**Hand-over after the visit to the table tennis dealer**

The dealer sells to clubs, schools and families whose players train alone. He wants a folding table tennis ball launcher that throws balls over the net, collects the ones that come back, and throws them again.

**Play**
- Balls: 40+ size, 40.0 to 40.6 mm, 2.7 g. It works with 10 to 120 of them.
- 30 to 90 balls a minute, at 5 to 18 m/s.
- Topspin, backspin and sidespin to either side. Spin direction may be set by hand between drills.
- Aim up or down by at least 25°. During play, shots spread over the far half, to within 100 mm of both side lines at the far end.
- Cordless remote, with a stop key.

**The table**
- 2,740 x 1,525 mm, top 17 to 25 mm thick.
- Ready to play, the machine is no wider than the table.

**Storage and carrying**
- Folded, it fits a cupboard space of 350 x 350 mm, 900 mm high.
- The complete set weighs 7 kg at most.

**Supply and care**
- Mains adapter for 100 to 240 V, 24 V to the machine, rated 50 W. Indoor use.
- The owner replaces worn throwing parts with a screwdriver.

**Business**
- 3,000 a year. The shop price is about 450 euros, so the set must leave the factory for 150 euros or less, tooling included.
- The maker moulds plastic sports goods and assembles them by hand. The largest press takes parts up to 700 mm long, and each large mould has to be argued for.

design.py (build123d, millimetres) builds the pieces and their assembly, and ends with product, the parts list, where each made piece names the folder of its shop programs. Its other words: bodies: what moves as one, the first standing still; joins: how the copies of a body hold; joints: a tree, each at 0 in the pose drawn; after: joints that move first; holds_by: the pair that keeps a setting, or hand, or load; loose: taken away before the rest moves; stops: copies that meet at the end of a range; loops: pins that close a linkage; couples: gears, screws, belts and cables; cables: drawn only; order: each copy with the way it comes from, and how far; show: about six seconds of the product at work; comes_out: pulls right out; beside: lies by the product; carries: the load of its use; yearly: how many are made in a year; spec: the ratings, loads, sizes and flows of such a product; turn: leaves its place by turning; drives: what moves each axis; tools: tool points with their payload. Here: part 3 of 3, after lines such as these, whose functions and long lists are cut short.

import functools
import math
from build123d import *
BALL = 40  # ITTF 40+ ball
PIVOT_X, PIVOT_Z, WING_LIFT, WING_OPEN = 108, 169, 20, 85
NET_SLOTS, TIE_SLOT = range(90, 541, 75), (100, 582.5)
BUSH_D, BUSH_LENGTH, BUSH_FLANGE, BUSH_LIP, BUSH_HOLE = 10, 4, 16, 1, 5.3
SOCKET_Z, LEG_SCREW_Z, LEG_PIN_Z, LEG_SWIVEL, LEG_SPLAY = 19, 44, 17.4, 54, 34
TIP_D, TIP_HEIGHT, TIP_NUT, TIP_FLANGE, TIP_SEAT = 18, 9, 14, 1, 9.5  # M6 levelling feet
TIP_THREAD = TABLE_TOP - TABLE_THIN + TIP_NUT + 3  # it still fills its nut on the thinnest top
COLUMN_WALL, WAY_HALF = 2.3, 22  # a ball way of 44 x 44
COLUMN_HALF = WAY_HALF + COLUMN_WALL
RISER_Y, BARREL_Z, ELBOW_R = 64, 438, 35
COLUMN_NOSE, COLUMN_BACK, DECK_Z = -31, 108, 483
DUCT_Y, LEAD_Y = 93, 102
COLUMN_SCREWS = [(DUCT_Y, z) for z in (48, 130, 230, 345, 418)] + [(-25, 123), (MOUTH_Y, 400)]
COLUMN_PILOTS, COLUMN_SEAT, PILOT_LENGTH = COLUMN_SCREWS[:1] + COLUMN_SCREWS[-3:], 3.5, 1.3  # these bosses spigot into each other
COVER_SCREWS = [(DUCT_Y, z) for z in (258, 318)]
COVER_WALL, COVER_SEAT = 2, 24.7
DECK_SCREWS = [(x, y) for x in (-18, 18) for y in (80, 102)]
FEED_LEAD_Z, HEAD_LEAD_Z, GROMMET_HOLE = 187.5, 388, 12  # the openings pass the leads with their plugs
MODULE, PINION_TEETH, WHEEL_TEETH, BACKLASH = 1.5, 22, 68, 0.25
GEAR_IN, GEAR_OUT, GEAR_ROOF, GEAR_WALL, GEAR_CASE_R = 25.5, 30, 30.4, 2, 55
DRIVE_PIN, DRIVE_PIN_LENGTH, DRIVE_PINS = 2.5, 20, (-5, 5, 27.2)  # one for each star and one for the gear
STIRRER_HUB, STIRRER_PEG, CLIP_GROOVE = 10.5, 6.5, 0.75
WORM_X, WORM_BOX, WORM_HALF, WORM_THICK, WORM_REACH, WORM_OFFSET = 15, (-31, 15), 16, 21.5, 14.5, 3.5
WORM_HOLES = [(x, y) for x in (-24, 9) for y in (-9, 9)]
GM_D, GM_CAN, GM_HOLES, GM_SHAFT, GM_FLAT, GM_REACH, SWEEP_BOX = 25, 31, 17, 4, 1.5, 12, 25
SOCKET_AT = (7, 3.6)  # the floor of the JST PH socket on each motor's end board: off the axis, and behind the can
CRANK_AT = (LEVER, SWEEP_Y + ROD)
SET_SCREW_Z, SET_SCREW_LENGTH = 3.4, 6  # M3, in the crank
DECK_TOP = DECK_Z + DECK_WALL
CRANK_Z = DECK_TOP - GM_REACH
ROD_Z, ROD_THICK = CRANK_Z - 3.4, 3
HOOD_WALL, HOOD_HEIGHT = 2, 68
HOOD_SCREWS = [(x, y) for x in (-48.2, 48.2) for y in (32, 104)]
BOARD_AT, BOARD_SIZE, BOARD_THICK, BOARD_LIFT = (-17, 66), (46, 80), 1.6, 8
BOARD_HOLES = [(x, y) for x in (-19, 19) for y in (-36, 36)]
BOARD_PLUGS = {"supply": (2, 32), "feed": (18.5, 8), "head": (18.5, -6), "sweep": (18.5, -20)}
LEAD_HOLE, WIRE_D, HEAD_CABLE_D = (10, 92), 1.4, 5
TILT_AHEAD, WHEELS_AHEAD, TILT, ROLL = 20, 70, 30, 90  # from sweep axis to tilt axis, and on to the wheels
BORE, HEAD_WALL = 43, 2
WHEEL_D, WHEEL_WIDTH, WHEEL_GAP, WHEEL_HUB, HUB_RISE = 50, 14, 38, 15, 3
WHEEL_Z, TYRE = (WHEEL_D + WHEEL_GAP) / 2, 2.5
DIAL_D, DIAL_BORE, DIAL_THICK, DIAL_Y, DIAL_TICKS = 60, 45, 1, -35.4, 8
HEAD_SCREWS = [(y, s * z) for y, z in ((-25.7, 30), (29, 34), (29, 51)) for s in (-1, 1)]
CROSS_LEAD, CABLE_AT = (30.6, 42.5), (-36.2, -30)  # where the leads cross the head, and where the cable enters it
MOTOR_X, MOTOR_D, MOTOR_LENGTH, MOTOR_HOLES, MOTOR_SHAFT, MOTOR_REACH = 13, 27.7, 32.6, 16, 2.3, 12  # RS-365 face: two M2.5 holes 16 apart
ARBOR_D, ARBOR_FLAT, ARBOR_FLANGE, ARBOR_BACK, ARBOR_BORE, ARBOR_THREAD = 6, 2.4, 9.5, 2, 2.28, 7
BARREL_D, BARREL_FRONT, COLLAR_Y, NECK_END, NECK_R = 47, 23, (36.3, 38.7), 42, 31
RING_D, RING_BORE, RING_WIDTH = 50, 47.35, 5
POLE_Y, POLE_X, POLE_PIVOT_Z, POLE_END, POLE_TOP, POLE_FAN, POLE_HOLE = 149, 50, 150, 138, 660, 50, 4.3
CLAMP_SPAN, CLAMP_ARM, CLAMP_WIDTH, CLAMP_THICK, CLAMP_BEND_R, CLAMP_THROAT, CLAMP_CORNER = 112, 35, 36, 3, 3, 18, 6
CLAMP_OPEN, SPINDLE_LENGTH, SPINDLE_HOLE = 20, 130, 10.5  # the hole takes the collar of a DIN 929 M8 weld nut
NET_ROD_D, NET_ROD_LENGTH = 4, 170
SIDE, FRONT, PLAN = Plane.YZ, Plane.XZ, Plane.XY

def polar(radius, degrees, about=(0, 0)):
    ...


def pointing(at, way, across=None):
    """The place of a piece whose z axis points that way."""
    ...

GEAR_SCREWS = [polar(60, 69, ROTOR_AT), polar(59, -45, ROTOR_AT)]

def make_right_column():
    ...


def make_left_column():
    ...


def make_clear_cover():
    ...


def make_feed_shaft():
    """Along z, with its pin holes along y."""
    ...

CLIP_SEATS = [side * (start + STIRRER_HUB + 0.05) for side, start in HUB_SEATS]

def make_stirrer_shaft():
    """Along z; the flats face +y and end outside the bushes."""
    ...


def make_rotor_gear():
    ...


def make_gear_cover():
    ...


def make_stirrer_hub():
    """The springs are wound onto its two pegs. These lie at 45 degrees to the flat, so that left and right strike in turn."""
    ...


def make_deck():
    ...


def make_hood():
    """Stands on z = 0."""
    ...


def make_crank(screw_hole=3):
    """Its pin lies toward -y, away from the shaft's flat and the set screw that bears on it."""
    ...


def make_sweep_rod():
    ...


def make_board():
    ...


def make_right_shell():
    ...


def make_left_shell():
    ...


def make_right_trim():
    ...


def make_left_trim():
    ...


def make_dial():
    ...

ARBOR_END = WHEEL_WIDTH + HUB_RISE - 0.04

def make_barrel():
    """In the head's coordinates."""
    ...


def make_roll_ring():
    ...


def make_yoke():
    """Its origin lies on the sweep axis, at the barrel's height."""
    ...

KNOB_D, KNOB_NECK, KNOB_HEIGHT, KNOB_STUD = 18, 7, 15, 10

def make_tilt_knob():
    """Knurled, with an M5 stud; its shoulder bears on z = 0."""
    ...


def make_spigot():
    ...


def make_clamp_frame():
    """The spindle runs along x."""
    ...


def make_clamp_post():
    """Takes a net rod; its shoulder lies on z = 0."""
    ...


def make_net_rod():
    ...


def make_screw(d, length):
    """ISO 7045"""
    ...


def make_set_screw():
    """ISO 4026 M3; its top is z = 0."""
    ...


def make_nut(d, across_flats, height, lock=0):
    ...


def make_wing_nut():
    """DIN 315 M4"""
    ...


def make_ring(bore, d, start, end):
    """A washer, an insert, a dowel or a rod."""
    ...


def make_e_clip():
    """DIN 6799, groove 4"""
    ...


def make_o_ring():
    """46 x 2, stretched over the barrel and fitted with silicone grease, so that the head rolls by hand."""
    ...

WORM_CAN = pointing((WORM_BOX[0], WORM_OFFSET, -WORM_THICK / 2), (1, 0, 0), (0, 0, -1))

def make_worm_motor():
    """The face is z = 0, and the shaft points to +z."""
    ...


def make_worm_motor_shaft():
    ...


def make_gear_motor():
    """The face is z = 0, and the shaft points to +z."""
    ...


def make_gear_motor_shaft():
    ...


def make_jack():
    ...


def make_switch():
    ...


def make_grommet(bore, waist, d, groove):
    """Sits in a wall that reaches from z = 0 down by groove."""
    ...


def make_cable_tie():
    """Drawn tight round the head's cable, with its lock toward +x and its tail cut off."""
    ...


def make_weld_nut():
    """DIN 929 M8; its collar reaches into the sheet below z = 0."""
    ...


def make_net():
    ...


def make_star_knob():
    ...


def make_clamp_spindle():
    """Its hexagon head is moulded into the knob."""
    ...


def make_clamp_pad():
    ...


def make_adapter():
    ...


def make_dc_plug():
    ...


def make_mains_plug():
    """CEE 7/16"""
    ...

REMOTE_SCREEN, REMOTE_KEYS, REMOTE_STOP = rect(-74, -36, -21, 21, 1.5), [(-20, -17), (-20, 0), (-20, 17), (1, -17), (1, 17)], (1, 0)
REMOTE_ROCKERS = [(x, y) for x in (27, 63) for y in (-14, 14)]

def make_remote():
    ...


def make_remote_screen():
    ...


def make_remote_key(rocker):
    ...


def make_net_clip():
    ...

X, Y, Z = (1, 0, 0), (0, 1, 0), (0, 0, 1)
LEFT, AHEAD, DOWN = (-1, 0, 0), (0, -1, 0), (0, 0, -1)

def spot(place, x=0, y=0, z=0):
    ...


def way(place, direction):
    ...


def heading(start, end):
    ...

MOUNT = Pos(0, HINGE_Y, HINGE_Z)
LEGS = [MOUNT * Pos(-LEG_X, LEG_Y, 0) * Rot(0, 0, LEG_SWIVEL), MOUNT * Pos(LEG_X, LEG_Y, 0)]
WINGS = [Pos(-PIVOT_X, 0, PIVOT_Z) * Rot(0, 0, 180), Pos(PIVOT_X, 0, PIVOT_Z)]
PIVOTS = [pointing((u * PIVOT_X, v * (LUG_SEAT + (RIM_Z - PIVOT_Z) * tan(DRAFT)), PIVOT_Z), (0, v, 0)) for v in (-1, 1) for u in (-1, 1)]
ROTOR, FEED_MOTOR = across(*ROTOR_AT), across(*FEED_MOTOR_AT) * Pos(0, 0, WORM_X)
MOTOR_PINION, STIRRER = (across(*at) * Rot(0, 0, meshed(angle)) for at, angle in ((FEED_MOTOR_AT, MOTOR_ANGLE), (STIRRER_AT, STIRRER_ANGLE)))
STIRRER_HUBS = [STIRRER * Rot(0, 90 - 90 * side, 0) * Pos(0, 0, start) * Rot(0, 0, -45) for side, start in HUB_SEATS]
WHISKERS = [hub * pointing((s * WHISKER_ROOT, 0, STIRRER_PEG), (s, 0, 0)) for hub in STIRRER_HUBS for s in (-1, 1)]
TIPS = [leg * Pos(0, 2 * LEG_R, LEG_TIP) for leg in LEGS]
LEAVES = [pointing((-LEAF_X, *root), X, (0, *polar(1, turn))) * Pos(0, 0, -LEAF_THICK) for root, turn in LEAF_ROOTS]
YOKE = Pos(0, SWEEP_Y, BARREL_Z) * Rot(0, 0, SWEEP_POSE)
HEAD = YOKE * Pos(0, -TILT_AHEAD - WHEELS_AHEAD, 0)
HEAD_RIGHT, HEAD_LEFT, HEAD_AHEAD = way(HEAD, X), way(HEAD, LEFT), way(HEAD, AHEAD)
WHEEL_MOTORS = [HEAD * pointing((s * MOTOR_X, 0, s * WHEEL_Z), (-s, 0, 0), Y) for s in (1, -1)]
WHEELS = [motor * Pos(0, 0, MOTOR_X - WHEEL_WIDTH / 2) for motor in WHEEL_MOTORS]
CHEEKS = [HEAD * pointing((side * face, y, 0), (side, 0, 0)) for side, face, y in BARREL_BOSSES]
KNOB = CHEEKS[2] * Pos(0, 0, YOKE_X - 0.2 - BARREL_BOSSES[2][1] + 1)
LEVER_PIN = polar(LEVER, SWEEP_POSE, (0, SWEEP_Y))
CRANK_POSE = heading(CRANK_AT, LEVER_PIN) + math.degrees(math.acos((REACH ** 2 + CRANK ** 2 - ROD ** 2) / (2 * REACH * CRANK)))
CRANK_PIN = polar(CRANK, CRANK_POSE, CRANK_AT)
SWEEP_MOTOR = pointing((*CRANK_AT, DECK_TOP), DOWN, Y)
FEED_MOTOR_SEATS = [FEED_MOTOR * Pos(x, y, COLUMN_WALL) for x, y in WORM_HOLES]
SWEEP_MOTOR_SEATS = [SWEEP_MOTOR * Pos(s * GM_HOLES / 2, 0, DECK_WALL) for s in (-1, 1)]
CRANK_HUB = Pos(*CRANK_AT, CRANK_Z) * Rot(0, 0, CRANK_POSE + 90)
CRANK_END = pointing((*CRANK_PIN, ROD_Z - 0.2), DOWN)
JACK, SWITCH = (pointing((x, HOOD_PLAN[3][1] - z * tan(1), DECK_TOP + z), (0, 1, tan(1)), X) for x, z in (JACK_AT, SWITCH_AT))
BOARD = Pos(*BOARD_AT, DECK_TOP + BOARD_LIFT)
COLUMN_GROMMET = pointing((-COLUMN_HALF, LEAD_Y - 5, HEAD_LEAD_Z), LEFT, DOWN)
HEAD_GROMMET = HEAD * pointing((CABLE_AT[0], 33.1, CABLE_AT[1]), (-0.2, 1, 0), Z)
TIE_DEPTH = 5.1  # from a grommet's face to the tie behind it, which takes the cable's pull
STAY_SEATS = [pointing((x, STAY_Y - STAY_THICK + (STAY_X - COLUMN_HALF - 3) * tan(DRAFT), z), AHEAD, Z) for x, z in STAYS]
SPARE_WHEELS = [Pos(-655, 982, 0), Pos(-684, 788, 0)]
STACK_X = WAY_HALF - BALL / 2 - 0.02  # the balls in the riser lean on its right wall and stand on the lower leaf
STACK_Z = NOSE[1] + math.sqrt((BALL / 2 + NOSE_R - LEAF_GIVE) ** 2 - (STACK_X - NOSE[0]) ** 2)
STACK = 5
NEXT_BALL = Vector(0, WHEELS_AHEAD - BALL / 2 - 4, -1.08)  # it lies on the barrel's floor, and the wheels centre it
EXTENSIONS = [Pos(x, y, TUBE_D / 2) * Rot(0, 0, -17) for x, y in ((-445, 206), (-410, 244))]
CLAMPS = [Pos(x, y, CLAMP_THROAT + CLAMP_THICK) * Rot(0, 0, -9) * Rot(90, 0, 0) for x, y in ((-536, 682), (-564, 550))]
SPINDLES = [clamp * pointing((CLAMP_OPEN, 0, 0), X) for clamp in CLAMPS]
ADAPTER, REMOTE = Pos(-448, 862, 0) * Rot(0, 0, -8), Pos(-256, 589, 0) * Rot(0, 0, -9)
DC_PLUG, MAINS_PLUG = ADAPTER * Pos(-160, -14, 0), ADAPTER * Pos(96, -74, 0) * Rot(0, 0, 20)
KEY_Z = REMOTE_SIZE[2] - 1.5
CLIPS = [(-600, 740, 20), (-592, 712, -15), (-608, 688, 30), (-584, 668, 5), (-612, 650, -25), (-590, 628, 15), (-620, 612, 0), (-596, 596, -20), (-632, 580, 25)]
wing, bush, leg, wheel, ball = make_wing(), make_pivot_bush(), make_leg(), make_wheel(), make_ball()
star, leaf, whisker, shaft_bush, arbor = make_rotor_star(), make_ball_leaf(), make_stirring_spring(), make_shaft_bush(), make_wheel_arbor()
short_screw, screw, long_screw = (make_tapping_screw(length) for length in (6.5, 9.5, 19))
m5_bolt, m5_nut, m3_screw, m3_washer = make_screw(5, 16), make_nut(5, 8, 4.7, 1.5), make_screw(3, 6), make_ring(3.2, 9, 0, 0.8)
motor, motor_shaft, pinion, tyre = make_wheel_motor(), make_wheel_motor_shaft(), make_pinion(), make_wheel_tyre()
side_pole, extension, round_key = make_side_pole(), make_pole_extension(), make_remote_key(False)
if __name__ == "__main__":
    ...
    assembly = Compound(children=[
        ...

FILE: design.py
        *[place * make_ring(4.3, 12, 0, 1) for place in STAY_SEATS],  # Column washer
        *[place * Pos(0, 0, 1) * make_wing_nut() for place in STAY_SEATS],  # Wing nut
        Location() * make_net(),  # Net-1
        Location() * make_right_column(),  # Right column half-1
        Location() * make_left_column(),  # Left column half-1
        *[pointing((COLUMN_SEAT, y, z), X) * screw for y, z in COLUMN_SCREWS],  # Column screw
        Location() * make_clear_cover(),  # Clear cover-1
        *[pointing((s * (COVER_SEAT + COVER_WALL), y, z), (s, 0, 0)) * screw for s in (-1, 1) for y, z in COVER_SCREWS],  # Cover screw
        *[place * leaf for place in LEAVES],  # Ball leaf
        *[place * Rot(180, 0, 0) * short_screw for place in LEAVES],  # Leaf screw
        *[place * Rot(0, turn, 0) * Pos(0, 0, COLUMN_HALF) * shaft_bush for place in (ROTOR, STIRRER) for turn in (0, 180)],  # Shaft bush
        ROTOR * make_feed_shaft(),  # Feed shaft-1
        *[ROTOR * pointing((0, -DRIVE_PIN_LENGTH / 2, x), Y) * make_ring(1.5, DRIVE_PIN + 0.04, 0, DRIVE_PIN_LENGTH) for x in DRIVE_PINS],  # Drive pin
        *[ROTOR * Rot(0, turn, 0) * star for turn in (0, 180)],  # Rotor star
        ROTOR * make_rotor_gear(),  # Rotor gear-1
        *[place * pinion for place in (MOTOR_PINION, STIRRER)],  # Pinion
        STIRRER * make_stirrer_shaft(),  # Stirrer shaft-1
        *[place * make_stirrer_hub() for place in STIRRER_HUBS],  # Stirrer hub
        *[place * whisker for place in WHISKERS],  # Stirring spring
        *[STIRRER * Pos(0, 0, seat + math.copysign(CLIP_GROOVE / 2, seat) - 0.35) * Rot(0, 0, 90) * make_e_clip() for seat in CLIP_SEATS],  # Shaft clip
        FEED_MOTOR * make_worm_motor(),  # Feed motor-1
        MOTOR_PINION * Pos(0, 0, WORM_X) * make_worm_motor_shaft(),  # Feed motor shaft-1
        *[place * m3_screw for place in FEED_MOTOR_SEATS + SWEEP_MOTOR_SEATS],  # Gear motor screw
        Location() * make_gear_cover(),  # Gear cover-1
        *[pointing((GEAR_ROOF + GEAR_WALL, y, z), X) * screw for y, z in GEAR_SCREWS],  # Gear cover screw
        COLUMN_GROMMET * make_grommet(5, GROMMET_HOLE, 15, COLUMN_WALL),  # Column grommet-1
        *[Pos(STACK_X, RISER_Y, STACK_Z + k * BALL) * ball for k in range(STACK)],  # Ball
        Location() * make_deck(),  # Deck-1
        *[Pos(x, y, DECK_TOP) * screw for x, y in DECK_SCREWS],  # Deck screw
        SWEEP_MOTOR * make_gear_motor(),  # Sweep motor-1
        pointing((*CRANK_AT, DECK_TOP), DOWN, (*polar(1, CRANK_POSE - 90), 0)) * make_gear_motor_shaft(),  # Sweep motor shaft-1
        CRANK_HUB * make_crank(),  # Crank-1
        CRANK_HUB * pointing((0, GM_FLAT + SET_SCREW_LENGTH, SET_SCREW_Z), Y) * make_set_screw(),  # Crank set screw-1
        CRANK_END * m3_washer,  # Crank washer-1
        CRANK_END * Pos(0, 0, 0.8) * short_screw,  # Crank screw-1
        Pos(*CRANK_PIN, ROD_Z) * Rot(0, 0, heading(CRANK_PIN, LEVER_PIN)) * make_sweep_rod(),  # Sweep rod-1
        BOARD * make_board(),  # Control board-1
        *[BOARD * Pos(x, y, BOARD_THICK) * screw for x, y in BOARD_HOLES],  # Board screw
        Pos(0, 0, DECK_TOP) * make_hood(),  # Hood-1
        *[Pos(x, y, DECK_TOP + HOOD_WALL + 0.5) * screw for x, y in HOOD_SCREWS],  # Hood screw
        JACK * make_jack(),  # Power socket-1
        JACK * Pos(0, 0, -HOOD_WALL - 4) * make_nut(8, 13, 4),  # Socket nut-1
        SWITCH * make_switch(),  # Power switch-1
        YOKE * make_yoke(),  # Yoke-1
        HEAD * make_barrel(),  # Barrel-1
        *[place * make_ring(5, 6, -5, 0) for place in CHEEKS],  # Barrel insert
        *[place * Pos(0, 0, BUSH_LENGTH + BUSH_LIP) * make_screw(5, 10) for place in CHEEKS[:2]],  # Tilt screw
        KNOB * Pos(0, 0, -1) * make_ring(5.3, 10, 0, 1),  # Knob washer-1
        KNOB * make_tilt_knob(),  # Tilt knob-1
        *[HEAD * pointing((0, y, 0), Y) * make_roll_ring() for y in (BARREL_FRONT, COLLAR_Y[0] - 0.3 - RING_WIDTH)],  # Roll ring
        HEAD * pointing((0, (BARREL_FRONT + COLLAR_Y[0] - 0.3) / 2, 0), Y) * make_o_ring(),  # Drag ring-1
        HEAD * make_right_shell(),  # Right head shell-1
        HEAD * make_left_shell(),  # Left head shell-1
        *[HEAD * pointing((11, y, z), X) * long_screw for y, z in HEAD_SCREWS],  # Head screw
        HEAD * make_right_trim(),  # Right trim-1
        HEAD * make_left_trim(),  # Left trim-1
        HEAD * pointing((0, DIAL_Y, 0), AHEAD, X) * make_dial(),  # Dial-1
        HEAD_GROMMET * make_grommet(5, 8, 11, 2.2),  # Head grommet-1
        *[place * Pos(0, 0, -TIE_DEPTH) * make_cable_tie() for place in (COLUMN_GROMMET, HEAD_GROMMET)],  # Cable tie
        *[place * motor for place in WHEEL_MOTORS],  # Wheel motor
        *[place * motor_shaft for place in WHEEL_MOTORS],  # Wheel motor shaft
        *[place * Pos(s * MOTOR_HOLES / 2, 0, HEAD_WALL) * make_screw(2.5, 5) for place in WHEEL_MOTORS for s in (-1, 1)],  # Wheel motor screw
        *[place * arbor for place in WHEELS],  # Wheel arbor
        *[place * wheel for place in WHEELS + SPARE_WHEELS],  # Wheel
        *[place * tyre for place in WHEELS + SPARE_WHEELS],  # Wheel tyre
        *[place * Pos(0, 0, WHEEL_WIDTH + HUB_RISE) * m3_washer for place in WHEELS],  # Wheel washer
        *[place * Pos(0, 0, WHEEL_WIDTH + HUB_RISE + 0.8) * m3_screw for place in WHEELS],  # Wheel screw
        HEAD * Pos(NEXT_BALL) * ball,  # Next ball-1
        *[place * extension for place in EXTENSIONS],  # Pole extension
        *[place * Location(SIDE) * make_spigot() for place in EXTENSIONS],  # Spigot
        *[place * make_clamp_frame() for place in CLAMPS],  # Clamp frame
        *[place * pointing((-CLAMP_THICK, 0, 0), LEFT) * make_clamp_post() for place in CLAMPS],  # Clamp post
        *[place * pointing((CLAMP_SPAN + CLAMP_THICK, 0, 0), X) * make_weld_nut() for place in CLAMPS],  # Clamp nut
        *[place * Pos(0, 0, 4 + SPINDLE_LENGTH) * make_clamp_spindle() for place in SPINDLES],  # Clamp spindle
        *[place * make_clamp_pad() for place in SPINDLES],  # Clamp pad
        *[place * Pos(0, 0, SPINDLE_LENGTH - 8) * make_star_knob() for place in SPINDLES],  # Clamp knob
        *[pointing((x, y, NET_ROD_D / 2), (*polar(1, turn), 0)) * make_net_rod() for x, y, turn in ((-552, 775, 6), (-566, 495, -13))],  # Net rod
        *[Pos(x, y, 0) * Rot(0, 0, turn) * make_net_clip() for x, y, turn in CLIPS],  # Net clip
        ADAPTER * make_adapter(),  # Adapter-1
        DC_PLUG * make_dc_plug(),  # DC plug-1
        MAINS_PLUG * make_mains_plug(),  # Mains plug-1
        REMOTE * make_remote(),  # Remote-1
        REMOTE * make_remote_screen(),  # Remote display-1
        *[REMOTE * Pos(x, y, KEY_Z) * round_key for x, y in REMOTE_KEYS],  # Remote key
        REMOTE * Pos(*REMOTE_STOP, KEY_Z) * round_key,  # Remote stop key-1
        *[REMOTE * Pos(x, y, KEY_Z) * make_remote_key(True) for x, y in REMOTE_ROCKERS],  # Remote rocker
    ])


# ---------------------------------------------------------------- Product
def made(name, material, finish, **more):
    return {name: {"folder": name.lower().replace(" ", "_"), "material": material, "finish": finish, **more}}


def bought(what, *names, **more):
    return {name: {"bought": what, **more} for name in names}


def copies(name, *numbers):
    return [f"{name}-{n}" for n in numbers]


def put(names, source=None, travel=60, **more):
    return {"put": [names] if isinstance(names, str) else names, **({"from": list(source), "travel": travel} if source else {}), **more}


def group(name, *steps):
    return {"group": name, "steps": list(steps)}


def hinge(name, on, moves, at, axis, **more):
    return {"name": name, "type": "hinge", "on": on, "moves": moves, "at": list(at), "axis": list(axis), **more}


def tapped(d, pitch, start, end, male=False):
    return {"male": male, "d": d, "pitch": pitch, "from": list(start), "to": list(end)}


def route(body, *points):
    return [[body, [round(v, 2) for v in point]] for point in points]


def cable(d, finish, *legs):
    return {"d": d, "finish": finish, "through": [point for leg in legs for point in leg]}


def plug(name, x=0, y=0):
    """The points at which a lead rises from its plug on the board."""
    return [spot(BOARD, BOARD_PLUGS[name][0] + x, BOARD_PLUGS[name][1] + y, z) for z in (8, 18)]


def in_head(*points):
    return route("head", *(spot(HEAD, *point) for point in points))


def socket(motor, can, pole):
    """The points at which a wire runs into the socket behind a can of that length."""
    return [spot(motor, SOCKET_AT[0] + out, pole, -can - SOCKET_AT[1]) for out in (9, 5, 0)]


def on_floor(place, *points):
    return route("frame", *(spot(place, *point) for point in points))


def hank(x, y, half, radius, turns, d):
    """Cord that is wound to and fro, and tied in the middle."""
    points = []
    for k in range(turns):
        for side in (1, -1):
            middle, z = (x + side * (half - radius - 5 * k), y + side * (k - 1) * radius / 3), d * (0.6 + k + 0.25 * (1 - side))
            points += [(x, y - side * d, z), *((*polar(radius, angle + 90 - 90 * side, middle), z) for angle in range(-100, 101, 50))]
    return points


BLACK, GREY, GLOSS = "#1f2023 plastic", "#2b2d32 plastic", "#121214 paint"
GM_THREADS = [tapped(3, 0.5, (s * GM_HOLES / 2, 0, 0), (s * GM_HOLES / 2, 0, -5)) for s in (-1, 1)]
FEED_UNIT, SWEEP_UNIT = "worm gear motor JGY-370, 24 V 3 W, 150:1, 53 rpm", "gear motor 25GA-370, 24 V 3 W, 226:1, 26 rpm"
WHEEL_UNIT, REMOTE_UNIT = "DC motor RS-365, 24 V 18 W, 18000 rpm", "2.4 GHz remote control with LCD"
KNOB_SCREW, LEVELLING_FOOT = "star knob screw 36, M8 x 118", "levelling foot 18, M6 x 30, with a locking patch"
STAGE = WHEEL_TEETH / PINION_TEETH
OPEN_WINGS = {f"{side} wing.{move}": end for side in ("left", "right") for move, end in (("slide", WING_LIFT), ("turn", WING_OPEN))}
ON_TABLE = {**OPEN_WINGS, "left leg": LEG_SWIVEL - LEG_SPLAY, "right leg": LEG_SPLAY}
CLAMP_TURNS = [-360 * CLAMP_OPEN / 1.25, 360 * (CLAMP_SPAN - CLAMP_OPEN - 12) / 1.25]
KIT = [*copies("Net rod", 1, 2), *copies("Net clip", *range(1, len(CLIPS) + 1)), "Adapter-1", "DC plug-1", "Mains plug-1"]
REMOTE_PARTS = ["Remote-1", "Remote display-1", "Remote stop key-1", *copies("Remote key", 1, 2, 3, 4, 5), *copies("Remote rocker", 1, 2, 3, 4)]
SPARES = [[f"Wheel-{n}", f"Wheel tyre-{n}"] for n in (3, 4)]
POLES = ((1, "red plastic"), (-1, "black plastic"))
CABLE_END = (CABLE_AT[0] + 1.6, 25, CABLE_AT[1])
TIE = [(-27, 4, -16), (-22.5, 1, -5), (-20.5, 0, -0.5), (-17.5, 0, 0), (-14, 0, 0.3), (-10.5, 0, 3), (-10.5, 0, 8), (-15, 0, 9.6), (-21, 0, 8.5), (-27, -5, 2),
    (-38, -9, -9)]  # from a wing's tie slot

product = {
    "name": "Folding table tennis ball launcher",
    "yearly": 3000,
    "pieces": {
        **made("Tub", "ABS", GREY), **made("Wing", "ABS", GREY), **made("Pivot bush", "cold-heading steel C10C", "zinc steel"),
        **made("Mount plate", "PA6-GF30", GREY), **made("Hinge pin", "free-cutting steel 11SMnPb30", "nickel steel"), **made("Leg", "mild steel S235", GLOSS),
        **made("Pole holder", "PA6-GF30", BLACK), **made("Side pole", "mild steel S235", GLOSS), **made("Centre pole", "mild steel S235", GLOSS),
        **made("Right column half", "ABS", BLACK), **made("Left column half", "ABS", BLACK), **made("Clear cover", "PC", "clear"),
        **made("Ball leaf", "stainless spring steel 301", "stainless steel", flexible=True), **made("Feed shaft", "free-cutting steel 11SMnPb30", "zinc steel"),
        **made("Rotor star", "acetal (POM)", "white plastic"), **made("Stirrer hub", "acetal (POM)", "white plastic"),
        **made("Stirrer shaft", "free-cutting steel 11SMnPb30", "zinc steel"), **made("Stirring spring", "stainless steel 304", "stainless steel", flexible=True),
        **made("Rotor gear", "acetal (POM)", "white plastic"), **made("Pinion", "sintered steel", "steel"), **made("Gear cover", "ABS", BLACK),
        **made("Deck", "ABS", BLACK), **made("Hood", "ABS", BLACK), **made("Crank", "acetal (POM)", "white plastic"), **made("Sweep rod", "PA6", "#e6dfc8 plastic"),
            **made("Control board", "FR4", "green plastic"),
        **made("Yoke", "PA6-GF30", BLACK), **made("Barrel", "ABS", BLACK), **made("Roll ring", "PTFE", "white plastic"),
        **made("Tilt knob", "brass C360", "brass", threads=[tapped(5, 0.8, (0, 0, -2), (0, 0, -KNOB_STUD), True)]),
        **made("Right head shell", "ABS", GREY), **made("Left head shell", "ABS", GREY), **made("Right trim", "ABS", GREY), **made("Left trim", "ABS", GREY),
            **made("Dial", "PC", "#3a3b40 plastic"),
        **made("Wheel", "PC", "#f39208 plastic"), **made("Wheel tyre", "TPE", "#f39208 plastic"), **made("Wheel arbor", "brass C360", "brass",
            threads=[tapped(3, 0.5, (0, 0, ARBOR_END), (0, 0, ARBOR_END - ARBOR_THREAD))]),
        **made("Pole extension", "mild steel S235", GLOSS), **made("Spigot", "free-cutting steel 11SMnPb30", "blackened steel"),
        **made("Clamp frame", "structural steel S355", "nickel steel"), **made("Clamp post", "mild steel S235", "nickel steel"),
            **made("Net rod", "stainless steel 304", "stainless steel"),
        **bought("ISO7045 M5x16", "Pivot bolt"), **bought("ISO7045 M4x20", "Pole bolt", "Holder bolt"), **bought("ISO7045 M5x10", "Tilt screw"),
            **bought("ISO7040 M5", "Pivot nut"), **bought("ISO10511 M4", "Pole nut", "Holder nut"),
        **bought("disc spring DIN 2093 A 8, 8 x 4.2 x 0.4, 210 N at 0.45 of its 0.6 mm", "Disc spring", material="spring steel", finish="blackened steel", flexible=True),
        **bought("wave spring washer 10.6 x 15.8, 30 N at 0.5 of its 1.6 mm", "Wing friction washer", material="spring steel", finish="blackened steel", flexible=True),
        **bought("NYLON M5", "Knob washer"), **bought("ISO4017 M4x20", "Column bolt"), **bought("DIN315 M4", "Wing nut"),
        **bought("INSERT M4x4", "Leg insert"), **bought("INSERT M5x5", "Barrel insert"), **bought("ISO7045 M4x6", "Leg screw"),
        **bought("ISO7045 M3x6", "Gear motor screw", "Wheel screw"), **bought("ISO4026 M3x6", "Crank set screw"),  # these, the tilt screws and the wheel motors' screws have a locking patch
        **bought("ISO7045 M2.5x5", "Wheel motor screw"), **bought("TAPPING 2.9x6.5", "Leaf screw", "Crank screw"), **bought("TAPPING 2.9x19", "Head screw"),
        **bought("TAPPING 2.9x9.5", "Column screw", "Cover screw", "Gear cover screw", "Deck screw", "Hood screw", "Board screw"),
        **bought("large washer ISO 7093, 3.2 x 9 x 0.8", "Crank washer", "Wheel washer", material="steel", finish="zinc steel"),
        **bought("large washer ISO 7093, 4.3 x 12 x 1", "Column washer", material="steel", finish="zinc steel"),
        **bought("spring pin ISO 8752, 3 x 18", "Leg pin", material="spring steel", finish="blackened steel"),

        **bought("spring pin ISO 8752, 2.5 x 20", "Drive pin", material="spring steel", finish="blackened steel"),
        **bought(LEVELLING_FOOT, "Leg tip", material="rubber", finish="black rubber"),
        **bought(LEVELLING_FOOT, "Leg tip screw", material="steel", finish="zinc steel", threads=[tapped(6, 1, (0, 0, TIP_HEIGHT), (0, 0, TIP_HEIGHT + TIP_THREAD), True)]),
        **bought("knurled press-in nut M6 x 15, for a 9.5 hole", "Leg tip nut", material="steel", finish="zinc steel", threads=[tapped(6, 1, (0, 0, -TIP_FLANGE), (0, 0, TIP_NUT))]),
        **bought("sintered bronze flange bush 6 x 9 x 6", "Shaft bush", material="sintered bronze", finish="bronze"),
        **bought("DIN6799 4", "Shaft clip"), **bought("ORING 46x2", "Drag ring"),
        **bought("rubber grommet 5 x 12", "Column grommet", material="rubber", finish="black rubber"),
            **bought("rubber grommet 5 x 8", "Head grommet", material="rubber", finish="black rubber"),
        **bought("cable tie 2.5 x 100", "Cable tie", material="PA6", finish=BLACK),
        **bought("JACK 5.5x2.1", "Power socket"), **bought("ISO4035 M8x1", "Socket nut"), **bought("SWITCH rocker", "Power switch"),
        **bought(FEED_UNIT, "Feed motor", finish="steel", grams=155, threads=[tapped(3, 0.5, (*hole, 0), (*hole, -6)) for hole in WORM_HOLES]),
        **bought(FEED_UNIT, "Feed motor shaft", finish="steel"),
        **bought(SWEEP_UNIT, "Sweep motor", finish="steel", grams=100, threads=GM_THREADS), **bought(SWEEP_UNIT, "Sweep motor shaft", finish="steel"),
        **bought(WHEEL_UNIT, "Wheel motor", finish="steel", grams=58, threads=[tapped(2.5, 0.45, (s * MOTOR_HOLES / 2, 0, 0), (s * MOTOR_HOLES / 2, 0, -4))
            for s in (-1, 1)]),
        **bought(WHEEL_UNIT, "Wheel motor shaft", finish="steel"),
        **bought("table tennis ball 40+", "Ball", material="ABS", finish="white plastic", grams=2.7, prop=True, rattles=True),
        **bought("table tennis ball 40+", "Next ball", material="ABS", finish="white plastic", grams=2.7, prop=True),
        **bought("catch net, polyester mesh 1700 x 900, bound", "Net", material="fabric", finish="#141518 fabric", grams=260),
        **bought("weld nut DIN 929 M8", "Clamp nut", material="steel", finish="nickel steel", threads=[tapped(8, 1.25, (0, 0, -0.9), (0, 0, 5.6))]),
        **bought(KNOB_SCREW, "Clamp spindle", material="steel", finish="zinc steel", threads=[tapped(8, 1.25, (0, 0, -12), (0, 0, -SPINDLE_LENGTH), True)]),
        **bought("screw-on pad 30, M8", "Clamp pad", material="PA6", finish=BLACK, threads=[tapped(8, 1.25, (0, 0, 12), (0, 0, 4))]),
        **bought(KNOB_SCREW, "Clamp knob", material="PA6", finish=BLACK),
        **bought("net clip 22", "Net clip", material="PP", finish="#58b8e6 plastic"),
        **bought("mains adapter 100-240 V, 24 V 2.5 A, class II, fused", "Adapter", material="ABS", finish=BLACK, grams=200),
        **bought("barrel plug 5.5 x 2.1 on the adapter's cord", "DC plug", material="PVC", finish=BLACK, grams=6),
            **bought("Europlug on the mains cord", "Mains plug", material="PVC", finish=BLACK, grams=20),
        **bought(REMOTE_UNIT, "Remote", material="ABS", finish="#333438 plastic", grams=125),
            **bought(REMOTE_UNIT, "Remote display", material="glass", finish="#9b9b7c plastic", grams=8),
        **bought(REMOTE_UNIT, "Remote key", "Remote rocker", material="ABS", finish="#d4d8e0 plastic", grams=0.5),
            **bought(REMOTE_UNIT, "Remote stop key", material="ABS", finish="#e8401c plastic", grams=0.5),
    },
    "bodies": {
        "frame": ["Tub-1"], "left wing": ["Wing-1"], "right wing": ["Wing-2"], "left pole": ["Side pole-1"], "right pole": ["Side pole-2"],
        "mount": ["Mount plate-1", "Hinge pin-1", *copies("Leg insert", 1, 2), *copies("Leg screw", 1, 2)],
        **{f"{side} leg": [f"Leg-{n}", f"Leg pin-{n}", f"Leg tip nut-{n}"] for n, side in ((1, "left"), (2, "right"))},
        **{f"{side} tip": [f"Leg tip screw-{n}", f"Leg tip-{n}"] for n, side in ((1, "left"), (2, "right"))},
        "rotor": ["Feed shaft-1", *copies("Drive pin", 1, 2, 3), *copies("Rotor star", 1, 2), "Rotor gear-1"], "pinion": ["Feed motor shaft-1", "Pinion-1"],
        "stirrer": ["Stirrer shaft-1", "Pinion-2", *copies("Stirrer hub", 1, 2), *copies("Stirring spring", 1, 2, 3, 4), *copies("Shaft clip", 1, 2)],
        "crank": ["Sweep motor shaft-1", "Crank-1", "Crank set screw-1", "Crank washer-1", "Crank screw-1"], "rod": ["Sweep rod-1"], "yoke": ["Yoke-1"],
        "barrel": ["Barrel-1", *copies("Barrel insert", 1, 2, 3), *copies("Pivot bush", 5, 6), *copies("Tilt screw", 1, 2), "Knob washer-1",
            *copies("Roll ring", 1, 2), "Drag ring-1"],
        "knob": ["Tilt knob-1"],
        "head": ["Right head shell-1", "Left head shell-1", "Right trim-1", "Left trim-1", "Dial-1", "Head grommet-1", "Cable tie-2",
            *copies("Head screw", *range(1, 7)), *copies("Wheel motor", 1, 2), *copies("Wheel motor screw", 1, 2, 3, 4)],
        **{name: [f"{piece}-{n}" for piece in ("Wheel motor shaft", "Wheel arbor", "Wheel", "Wheel tyre", "Wheel washer", "Wheel screw")]
            for n, name in ((1, "upper wheel"), (2, "lower wheel"))},
        "ball": ["Next ball-1"],
        **{f"spindle {n}": [f"Clamp {piece}-{n}" for piece in ("spindle", "pad", "knob")] for n in (1, 2)},
    },
    "joins": [
        ["Hinge pin-1", "Mount plate-1", "press"], ["Crank-1", "Sweep motor shaft-1", "press"],
        *([f"Shaft bush-{n}", f"{'Right' if n % 2 else 'Left'} column half-1", "press"] for n in (1, 2, 3, 4)),
        *([f"Drive pin-{n}", "Feed shaft-1", "press"] for n in (1, 2, 3)), *([f"Wheel tyre-{n}", f"Wheel-{n}", "overmould"] for n in (1, 2, 3, 4)),
        ["Dial-1", "Right head shell-1", "glue"],  # to this shell alone, so that the head opens for a change of wheels
        ["Right trim-1", "Right head shell-1", "snap"], ["Left trim-1", "Left head shell-1", "snap"], ["Power switch-1", "Hood-1", "snap"],
        *([f"Barrel insert-{n}", "Barrel-1", "press"] for n in (1, 2, 3)),
        *([f"Stirring spring-{n}", f"Stirrer hub-{(n + 1) // 2}", "press"] for n in (1, 2, 3, 4)),
        *(join for n in (1, 2) for join in (
            [f"Leg pin-{n}", f"Leg-{n}", "press"], [f"Leg tip nut-{n}", f"Leg-{n}", "press"], [f"Leg insert-{n}", "Mount plate-1", "press"],
            [f"Wheel arbor-{n}", f"Wheel motor shaft-{n}", "press"], [f"Spigot-{n}", f"Pole extension-{n}", "press"],
            [f"Clamp post-{n}", f"Clamp frame-{n}", "weld"], [f"Clamp nut-{n}", f"Clamp frame-{n}", "weld"])),
    ],
    "joints": [
        hinge("feed", "frame", "rotor", spot(ROTOR), X), hinge("feed pinion", "frame", "pinion", spot(MOTOR_PINION), X),
        hinge("stirrer", "frame", "stirrer", spot(STIRRER), X),
        hinge("sweep crank", "frame", "crank", (*CRANK_AT, CRANK_Z), Z), hinge("sweep rod", "crank", "rod", (*CRANK_PIN, ROD_Z), Z),
            hinge("sweep", "frame", "yoke", spot(YOKE), Z),
        hinge("tilt", "yoke", "barrel", spot(HEAD, y=WHEELS_AHEAD), HEAD_LEFT, range=[-TILT, TILT], after={**ON_TABLE, "mount": 180, "tilt knob": 180},
            holds_by=["Knob washer-1", "Yoke-1"]),
        {"name": "tilt knob", "type": "screw", "on": "barrel", "moves": "knob", "at": spot(KNOB), "axis": HEAD_RIGHT, "pitch": 0.8, "range": [0, 2400],
            "comes_out": True},
        hinge("roll", "barrel", "head", spot(HEAD, y=BARREL_FRONT), HEAD_AHEAD, range=[-ROLL, ROLL], holds_by=["Drag ring-1", "Right head shell-1"]),
        hinge("upper wheel", "head", "upper wheel", spot(WHEELS[0]), HEAD_LEFT), hinge("lower wheel", "head", "lower wheel", spot(WHEELS[1]), HEAD_RIGHT),
        {"name": "shot", "type": "slide", "on": "barrel", "moves": "ball", "at": spot(HEAD), "axis": way(HEAD, -NEXT_BALL.normalized()), "range": [0, 500], "loose": True},
        # The washers hold a wing's lift; it is lowered by hand, and lies on the tub's ledges or stands in its pockets
        *({"name": f"{side} wing", "type": "turn-slide", "on": "frame", "moves": f"{side} wing", "at": [s * PIVOT_X, 0, PIVOT_Z - WING_LIFT], "axis": Z,
            "about": [0, s, 0],
           "range": {"slide": [0, WING_LIFT], "turn": [0, WING_OPEN]}, "after": {f"{side} wing.slide": WING_LIFT},
               "holds_by": [f"Wing friction washer-{n}", f"Wing-{n}"]} for n, side, s in ((1, "left", -1), (2, "right", 1))),
        hinge("mount", "frame", "mount", spot(MOUNT), X, range=[0, 180], after=ON_TABLE, holds_by="hand"),
        hinge("left leg", "mount", "left leg", spot(LEGS[0]), DOWN, range=[0, 2 * LEG_SWIVEL], after={"right leg": LEG_SWIVEL}, holds_by=["Leg screw-1", "Leg-1"]),
        hinge("right leg", "mount", "right leg", spot(LEGS[1]), DOWN, range=[-LEG_SWIVEL, LEG_SWIVEL], holds_by=["Leg screw-2", "Leg-2"]),
        *({"name": f"{side} tip", "type": "screw", "on": f"{side} leg", "moves": f"{side} tip", "at": spot(place), "axis": DOWN, "pitch": 1,
            "range": [0, 360 * (TIP_THREAD - 1)], "after": {**ON_TABLE, "mount": 180}, "comes_out": True} for side, place in zip(("left", "right"), TIPS)),
        *(hinge(f"{side} pole", "frame", f"{side} pole", (s * POLE_X, POLE_Y, POLE_PIVOT_Z), (0, s, 0), range=[0, POLE_FAN],
            holds_by=[f"Disc spring-{n}", f"Side pole-{n}"]) for n, side, s in ((1, "left", -1), (2, "right", 1))),
        *({"name": f"clamp {n}", "type": "screw", "on": "frame", "moves": f"spindle {n}", "at": spot(place), "axis": way(place, Z), "pitch": 1.25,
            "range": CLAMP_TURNS} for n, place in enumerate(SPINDLES, 1)),
    ],
    "loops": [{"between": ["rod", "yoke"], "at": [*LEVER_PIN, ROD_Z], "axis": Z}],
    "couples": [{"follows": name, "drive": "feed", "ratio": -STAGE, "between": [f"Pinion-{n}", "Rotor gear-1"]} for n, name in ((1, "feed pinion"), (2, "stirrer"))],
    "stops": [
        *({"joint": "tilt", "at": end, "between": ["Tilt knob-1", "Yoke-1"]} for end in (-TILT, TILT)),
        {"joint": "roll", "at": ROLL, "between": ["Right head shell-1", "Barrel-1"]}, {"joint": "roll", "at": -ROLL, "between": ["Left head shell-1", "Barrel-1"]},
        {"joint": "mount", "at": 0, "between": ["Mount plate-1", "Tub-1"]}, {"joint": "mount", "at": 180, "between": ["Leg-2", "Tub-1"]},
        *(stop for n, side in ((1, "left"), (2, "right")) for stop in (
            {"joint": f"{side} wing.slide", "at": 0, "between": [f"Wing-{n}", "Tub-1"]},
                {"joint": f"{side} wing.slide", "at": WING_LIFT, "between": [f"Wing-{n}", f"Pivot bush-{n}"]},
            {"joint": f"{side} wing.turn", "at": WING_OPEN, "between": [f"Wing-{n}", "Tub-1"]},
            *({"joint": f"{side} pole", "at": end, "between": [f"Side pole-{n}", "Pole holder-1"]} for end in (0, POLE_FAN)))),
    ],
    "drives": [
        {"joint": "feed", "by": ["Feed motor-1", "Feed motor shaft-1"], "rated": 0.6, "peak": 2, "speed": 90, "brake": False},  # 15 rpm x 6 pockets: 90 balls a minute
        {"joint": "sweep crank", "by": ["Sweep motor-1", "Sweep motor shaft-1"], "rated": 0.35, "peak": 0.8, "speed": 150, "brake": False},
        *({"joint": f"{name} wheel", "by": [f"Wheel motor-{n}", f"Wheel motor shaft-{n}"], "rated": 0.01, "peak": 0.03, "speed": 91800, "brake": False}
            for n, name in ((1, "upper"), (2, "lower"))),  # 40 m/s at the tread
    ],
    "tools": [{"on": "Dial-1", "at": spot(HEAD, y=DIAL_Y), "payload_kg": 0.0027}],
    # Rails: 24 V 2.5 A from the adapter, through the socket, the rocker switch and a 2.5 A fuse; from it 5 V 50 mA for the buzzer, and
    # from that 3.3 V 30 mA for the controller and the radio. The rocker switch cuts all drives, and so does the remote's stop key.
    # Wheel motors, 0.75 A each, started softly within the adapter's 2.5 A: low-side PWM stages Q1 and Q2, plug J2, four-core head cable.
    # They face opposite ways and turn the same way seen from their shafts, so both have the red lead on the same pin of their sockets.
    # Sweep motor, 0.2 A: low-side stage Q4, plug J4. Feed motor, 0.2 A: H-bridge U4, limited to 0.66 A, plug J3; it backs off a pinched ball and tries again.
    # Each of the four stages has a shunt, by which the controller cuts a stalled motor and sounds the buzzer. No two plugs are alike.
    # No brakes or encoders: the player aims by stopping the sweep.
    "cables": [
        cable(1.8, "red plastic", route("frame", spot(JACK, z=-12.5), spot(JACK, z=-20), (27.5, 84, 512), spot(SWITCH, 3.5, 0, -23), spot(SWITCH, 3.5, 0, -16.5))),
        cable(1.8, "red plastic", route("frame", spot(SWITCH, -3.5, 0, -16.5), spot(SWITCH, -4, -2, -23), (14, 87, 535), (0, 93, 536), (-13, 98, 525),
            *plug("supply", -2)[::-1])),
        cable(1.8, "black plastic", route("frame", spot(JACK, -3, 0, -11), (17, 101, 502.5), (9, 103, 511), (-3, 101, 521), *plug("supply", 2)[::-1])),
        *(cable(WIRE_D, colour, route("frame", *plug("sweep", y=s), (2, 50 + s, 530), (6 + s, 66, 541), (13, 78 + s, 545), (20 + s, 77.5 + s, 545),
            *socket(SWEEP_MOTOR, SWEEP_BOX + GM_CAN, s))) for s, colour in POLES),
        *(cable(WIRE_D, colour, route("frame", *plug("feed", y=1.25 * s), (5 + s, 81, 518), (9 + s, 88, 508), (9 + s, 88, DECK_Z), (8 + s, 97, 456),
            *((7 + s, LEAD_Y, z) for z in (425, 340, 236)), (10 + s, 100, 200),
            *((x, y, FEED_LEAD_Z + s) for x, y in ((18, 98), (25, 96.5), (27.5, 90), (27.5, 76), (27.5, 52), (27.5, 38), (25, 31.5), (18, 30), (0, 28))),
            (-14, 18, 181 + s), (-16, -5, 170 + s), (-16, -30, 166 + s), (-16, -38, 166 + s), *socket(FEED_MOTOR * WORM_CAN, GM_CAN, s))) for s, colour in POLES),
        cable(HEAD_CABLE_D, "black rubber",
              route("frame", *plug("head"), (2.7, 65, 522), (6, 76.5, 527), (9.3, 88, 522), (10.5, 93, 508), (10.5, 93, DECK_Z), (7, 97, 458), (2, LEAD_Y, 428),
                  (1, LEAD_Y, 410), (-4, 100, 394), (-15, LEAD_Y - 5, HEAD_LEAD_Z), (-22, LEAD_Y - 5, HEAD_LEAD_Z),
                    (-30, LEAD_Y - 5, HEAD_LEAD_Z), (-50, 90, 378), (-62, 66, 335), (-62, 30, 318), (-60, 4, 350)),
              in_head((-43, 70, -42), (-39, 47, CABLE_AT[1]), (CABLE_AT[0], 33.1, CABLE_AT[1]), CABLE_END)),
        *(cable(WIRE_D, colour, in_head(CABLE_END, (-37, 21, -31 + s), (-44, 21, -37 + s), (-48, 20, -WHEEL_Z + 1 + s)),
            route("head", *socket(WHEEL_MOTORS[1], MOTOR_LENGTH, s))) for s, colour in POLES),
        *(cable(WIRE_D, colour, in_head(CABLE_END, (-38, 20, -27), (-43, 20 + s, -12), (-44, 23 + s, 15), (-43, 24 + s, 34),
            *((x, CROSS_LEAD[0] - 1.5 * (abs(x) > 35), CROSS_LEAD[1] - 0.8 * s) for x in (-37, -31, -20, 0, 20, 31, 37)), (46, 23, WHEEL_Z - 1 - s)),
            route("head", *socket(WHEEL_MOTORS[0], MOTOR_LENGTH, s))) for s, colour in POLES),
        *(cable(2, "black fabric", route(f"{side} wing", *(spot(place, x, s * TIE_SLOT[0] + y, TIE_SLOT[1] + z) for x, y, z in TIE)))
            for side, s, place in zip(("left", "right"), (1, -1), WINGS)),  # the net's ties
        cable(3, "black rubber", on_floor(ADAPTER, (-72, 0, 16), (-84, -2, 15), (-112, -12, 10), (-136, -34, 4), *hank(-104, -52, 52, 11, 3, 3), (-112, -50, 12),
            (-134, -16, 9), (-136, 12, 6), (-146, 19, 5), (-153, 12, 5), (-153, 6, 5))),
        cable(5, "black rubber", on_floor(ADAPTER, (102, 0, 16), (116, 0, 14), *hank(184, 6, 74, 22, 3, 5), (190, -20, 14), (174, -44, 9), (150, -54, 7),
            spot(Pos(96, -74, 0) * Rot(0, 0, 20), 36, 0, 7))),
        cable(3, "black fabric", on_floor(REMOTE, (89, -6, 9), (100, -12, 5), (102, -34, 2), (84, -52, 2), (30, -56, 2), (-36, -58, 2), (-48, -48, 2), (-36, -39, 2),
            (30, -46, 2), (80, -51, 4.6))),  # wrist strap
    ],
    # The leads are made up with their plugs, grommets and ties, and are plugged in before their covers close; the order lists only grommets and ties
    "order": [
        *(group(f"wheel {n}", put(f"Wheel-{n}"), put(f"Wheel tyre-{n}", in_place="poured")) for n in (1, 2, 3, 4)),  # the tyre is moulded on
        *(group(f"{side} shell", put(f"{side.title()} head shell-1"), put([f"Wheel motor-{n}", f"Wheel motor shaft-{n}"], outside),
            put(copies("Wheel motor screw", 2 * n - 1, 2 * n), inside),
                *(put(piece, inside) for piece in (f"Wheel arbor-{n}", f"@wheel {n}", f"Wheel washer-{n}", f"Wheel screw-{n}")))
          for n, side, outside, inside in ((1, "right", HEAD_RIGHT, HEAD_LEFT), (2, "left", HEAD_LEFT, HEAD_RIGHT))),
        group("barrel", put("Barrel-1"), put("Barrel insert-1", HEAD_LEFT), put(copies("Barrel insert", 2, 3), HEAD_RIGHT),
            *(put(ring, HEAD_AHEAD) for ring in ("Roll ring-2", "Drag ring-1", "Roll ring-1"))),
        group("left trim", put("Left trim-1"), put("Head grommet-1", HEAD_RIGHT), put("Cable tie-2", in_place="tied")),
        group("head", put("@right shell"), put("@barrel", HEAD_LEFT), put("@left shell", HEAD_LEFT, 80), put(copies("Head screw", *range(1, 7)), HEAD_RIGHT),
              put("Dial-1", HEAD_AHEAD)),
        group("yoke", put("Yoke-1"), put("@head", HEAD_AHEAD, 80), put("Pivot bush-5", HEAD_LEFT), put("Tilt screw-1", HEAD_LEFT), put("Pivot bush-6", HEAD_RIGHT),
            put("Tilt screw-2", HEAD_RIGHT),
              put("Knob washer-1", HEAD_RIGHT), put("Tilt knob-1", HEAD_RIGHT)),
        group("left half", put("Left column half-1"), put([*copies("Shaft bush", 2, 4), *copies("Ball leaf", 1, 2)], LEFT), put(copies("Leaf screw", 1, 2), LEFT)),
        group("rotor", put("Feed shaft-1"), put(copies("Drive pin", 1, 2), Z, 25), put("Rotor star-1", X), put("Rotor star-2", LEFT)),
        *(group(f"stirrer {n}", put(f"Stirrer hub-{n}"), *(put(f"Stirring spring-{k}", way(WHISKERS[k - 1], Z)) for k in (2 * n - 1, 2 * n))) for n in (1, 2)),
        # The sweep's linkage is closed in full view, while the deck lies on its back
        group("deck", put("Deck-1"), put(["Sweep motor-1", "Sweep motor shaft-1"], Z), put(copies("Gear motor screw", 5, 6), DOWN), put("Crank-1", DOWN),
              put("Crank set screw-1", way(CRANK_HUB, Y), 8), *(put(piece, DOWN) for piece in ("Sweep rod-1", "Crank washer-1", "Crank screw-1", "@yoke"))),
        group("hood", put("Hood-1"), put(["Power socket-1", "Power switch-1"], way(JACK, Z)), put("Socket nut-1", way(JACK, DOWN), 15)),
        group("column", put("Right column half-1"), put(copies("Shaft bush", 1, 3), X), put(["Feed motor-1", "Feed motor shaft-1"], LEFT),
              put(copies("Gear motor screw", 1, 2, 3, 4), X), put("@rotor", LEFT), put("@left half", LEFT, 80), put(copies("Column screw", *range(1, 8)), X),
              put("Drive pin-3", DOWN, 25), put("Stirrer shaft-1", X, 90), *(put(piece, X) for piece in ("Rotor gear-1", "Pinion-1", "Pinion-2", "Gear cover-1")),
              put(copies("Gear cover screw", 1, 2), X), put("@stirrer 1", LEFT), put("@stirrer 2", X), put(copies("Shaft clip", 1, 2), way(STIRRER, AHEAD), 20),
              *(put(f"Ball-{n}", path=[[0, 0, max(2.1 - n, 0) * BALL + 1], [0, -150, 0]]) for n in range(1, STACK + 1)), put("Clear cover-1", AHEAD, 80),
                  put(copies("Cover screw", 1, 2), LEFT), put(copies("Cover screw", 3, 4), X),
              put("@deck", Z, 100), put(copies("Deck screw", 1, 2, 3, 4), Z), put("Control board-1", Z), put(copies("Board screw", 1, 2, 3, 4), Z),
              put("Column grommet-1", LEFT), put("Cable tie-1", in_place="tied"), put("@left trim", HEAD_LEFT), put("Right trim-1", HEAD_RIGHT),
              put("@hood", Z, 90), put(copies("Hood screw", 1, 2, 3, 4), Z)),
        group("poles", put("Pole holder-1"), put(copies("Pole nut", 1, 2, 3, 4), AHEAD), put(copies("Column bolt", 1, 2), Y),
            put([*copies("Side pole", 1, 2), "Centre pole-1"], Y),
              put(copies("Disc spring", 1, 2), Y), put(copies("Pole bolt", 1, 2, 3, 4), Y)),
        group("mount", put("Mount plate-1"), put(copies("Leg insert", 1, 2), AHEAD), put(copies("Leg", 1, 2), Z), put("Leg pin-1", way(LEGS[0], X), 25),
            put("Leg pin-2", X, 25),
              put(copies("Leg tip nut", 1, 2), DOWN, 25), *(put([f"Leg tip screw-{n}", f"Leg tip-{n}"], DOWN, 40) for n in (1, 2)),
              put(copies("Leg screw", 1, 2), AHEAD)),
        *(group(f"pivot {n}", put(f"Pivot bush-{n}"), put(f"Wing friction washer-{n}", way(place, DOWN), 10)) for n, place in enumerate(PIVOTS, 1)),
        put("Tub-1"), put(copies("Pivot nut", 1, 2, 3, 4), Z), put(copies("Holder nut", 1, 2), DOWN, 120), put("@column", Z, 200), put("@poles", Y, 260),
        put(copies("Holder bolt", 1, 2), Y),
        *(put(f"{piece}-{n}", path=[[0, -25, 0], [s * 20, 0, 0], [0, 0, 500]]) for piece in ("Column washer", "Wing nut") for n, s in ((1, -1), (2, 1))),
        put("@mount", path=[[0, 0, 10], [0, -160, 0]]), put("Hinge pin-1", X, 140), put(copies("Wing", 1, 2), Z, 650),
        *(put(piece, way(place, Z)) for n, place in enumerate(PIVOTS, 1) for piece in (f"@pivot {n}", f"Pivot bolt-{n}")),
        put("Net-1", in_place="threaded"), put("Next ball-1", way(HEAD, -NEXT_BALL.normalized()), 120),
        *(step for n, (clamp, pole) in enumerate(zip(CLAMPS, EXTENSIONS), 1) for step in (
            group(f"clamp {n}", put(f"Clamp frame-{n}"), put(f"Clamp post-{n}", way(clamp, LEFT), 10), put(f"Clamp nut-{n}", way(clamp, X), 10),
                put([f"Clamp spindle-{n}", f"Clamp knob-{n}"], way(clamp, X), 110),
                  put(f"Clamp pad-{n}", way(clamp, LEFT), 12)), put(f"@clamp {n}", Z),
            group(f"extension {n}", put(f"Pole extension-{n}"), put(f"Spigot-{n}", way(pole, X), 30)), put(f"@extension {n}", Z))),
        put("@wheel 3", Z), put("@wheel 4", Z), put(KIT, Z), put(REMOTE_PARTS, Z),
    ],
    "show": [
        {"move": {"left wing.slide": WING_LIFT, "right wing.slide": WING_LIFT}, "seconds": 0.4},
        {"move": {"left wing.turn": WING_OPEN, "right wing.turn": WING_OPEN, "left pole": POLE_FAN, "right pole": POLE_FAN}, "seconds": 1.2},
        {"move": {"mount": 180, "left leg": LEG_SWIVEL - LEG_SPLAY, "right leg": LEG_SPLAY}, "seconds": 0.9},
        {"move": {"tilt knob": 180}, "seconds": 0.2}, {"move": {"tilt": 12, "roll": 60}, "seconds": 0.7}, {"move": {"tilt knob": 0}, "seconds": 0.2},
        {"move": {"upper wheel": 2160, "lower wheel": 1440, "feed": 135, "sweep crank": 270}, "seconds": 1.5, "steady": True},
        {"move": {"upper wheel": 2880, "lower wheel": 1920, "feed": 180, "sweep crank": 360, "shot": 500}, "seconds": 0.5, "steady": True},
        {"move": {"upper wheel": 4320, "lower wheel": 2880, "feed": 270, "sweep crank": 540}, "seconds": 1, "steady": True},
    ],
    "beside": [*KIT, *SPARES[0], *SPARES[1], *REMOTE_PARTS, *(f"{piece}-{n}" for n in (1, 2) for piece in ("Pole extension", "Spigot", "Clamp frame", "Clamp post", "Clamp nut",
        "Clamp spindle", "Clamp pad", "Clamp knob"))],
    "carries": [{"on": ["Tub-1"], "newtons": 3.2}],  # 120 balls
    "spec": {"grams": 5500, "volts": 24, "watts": 50},
}
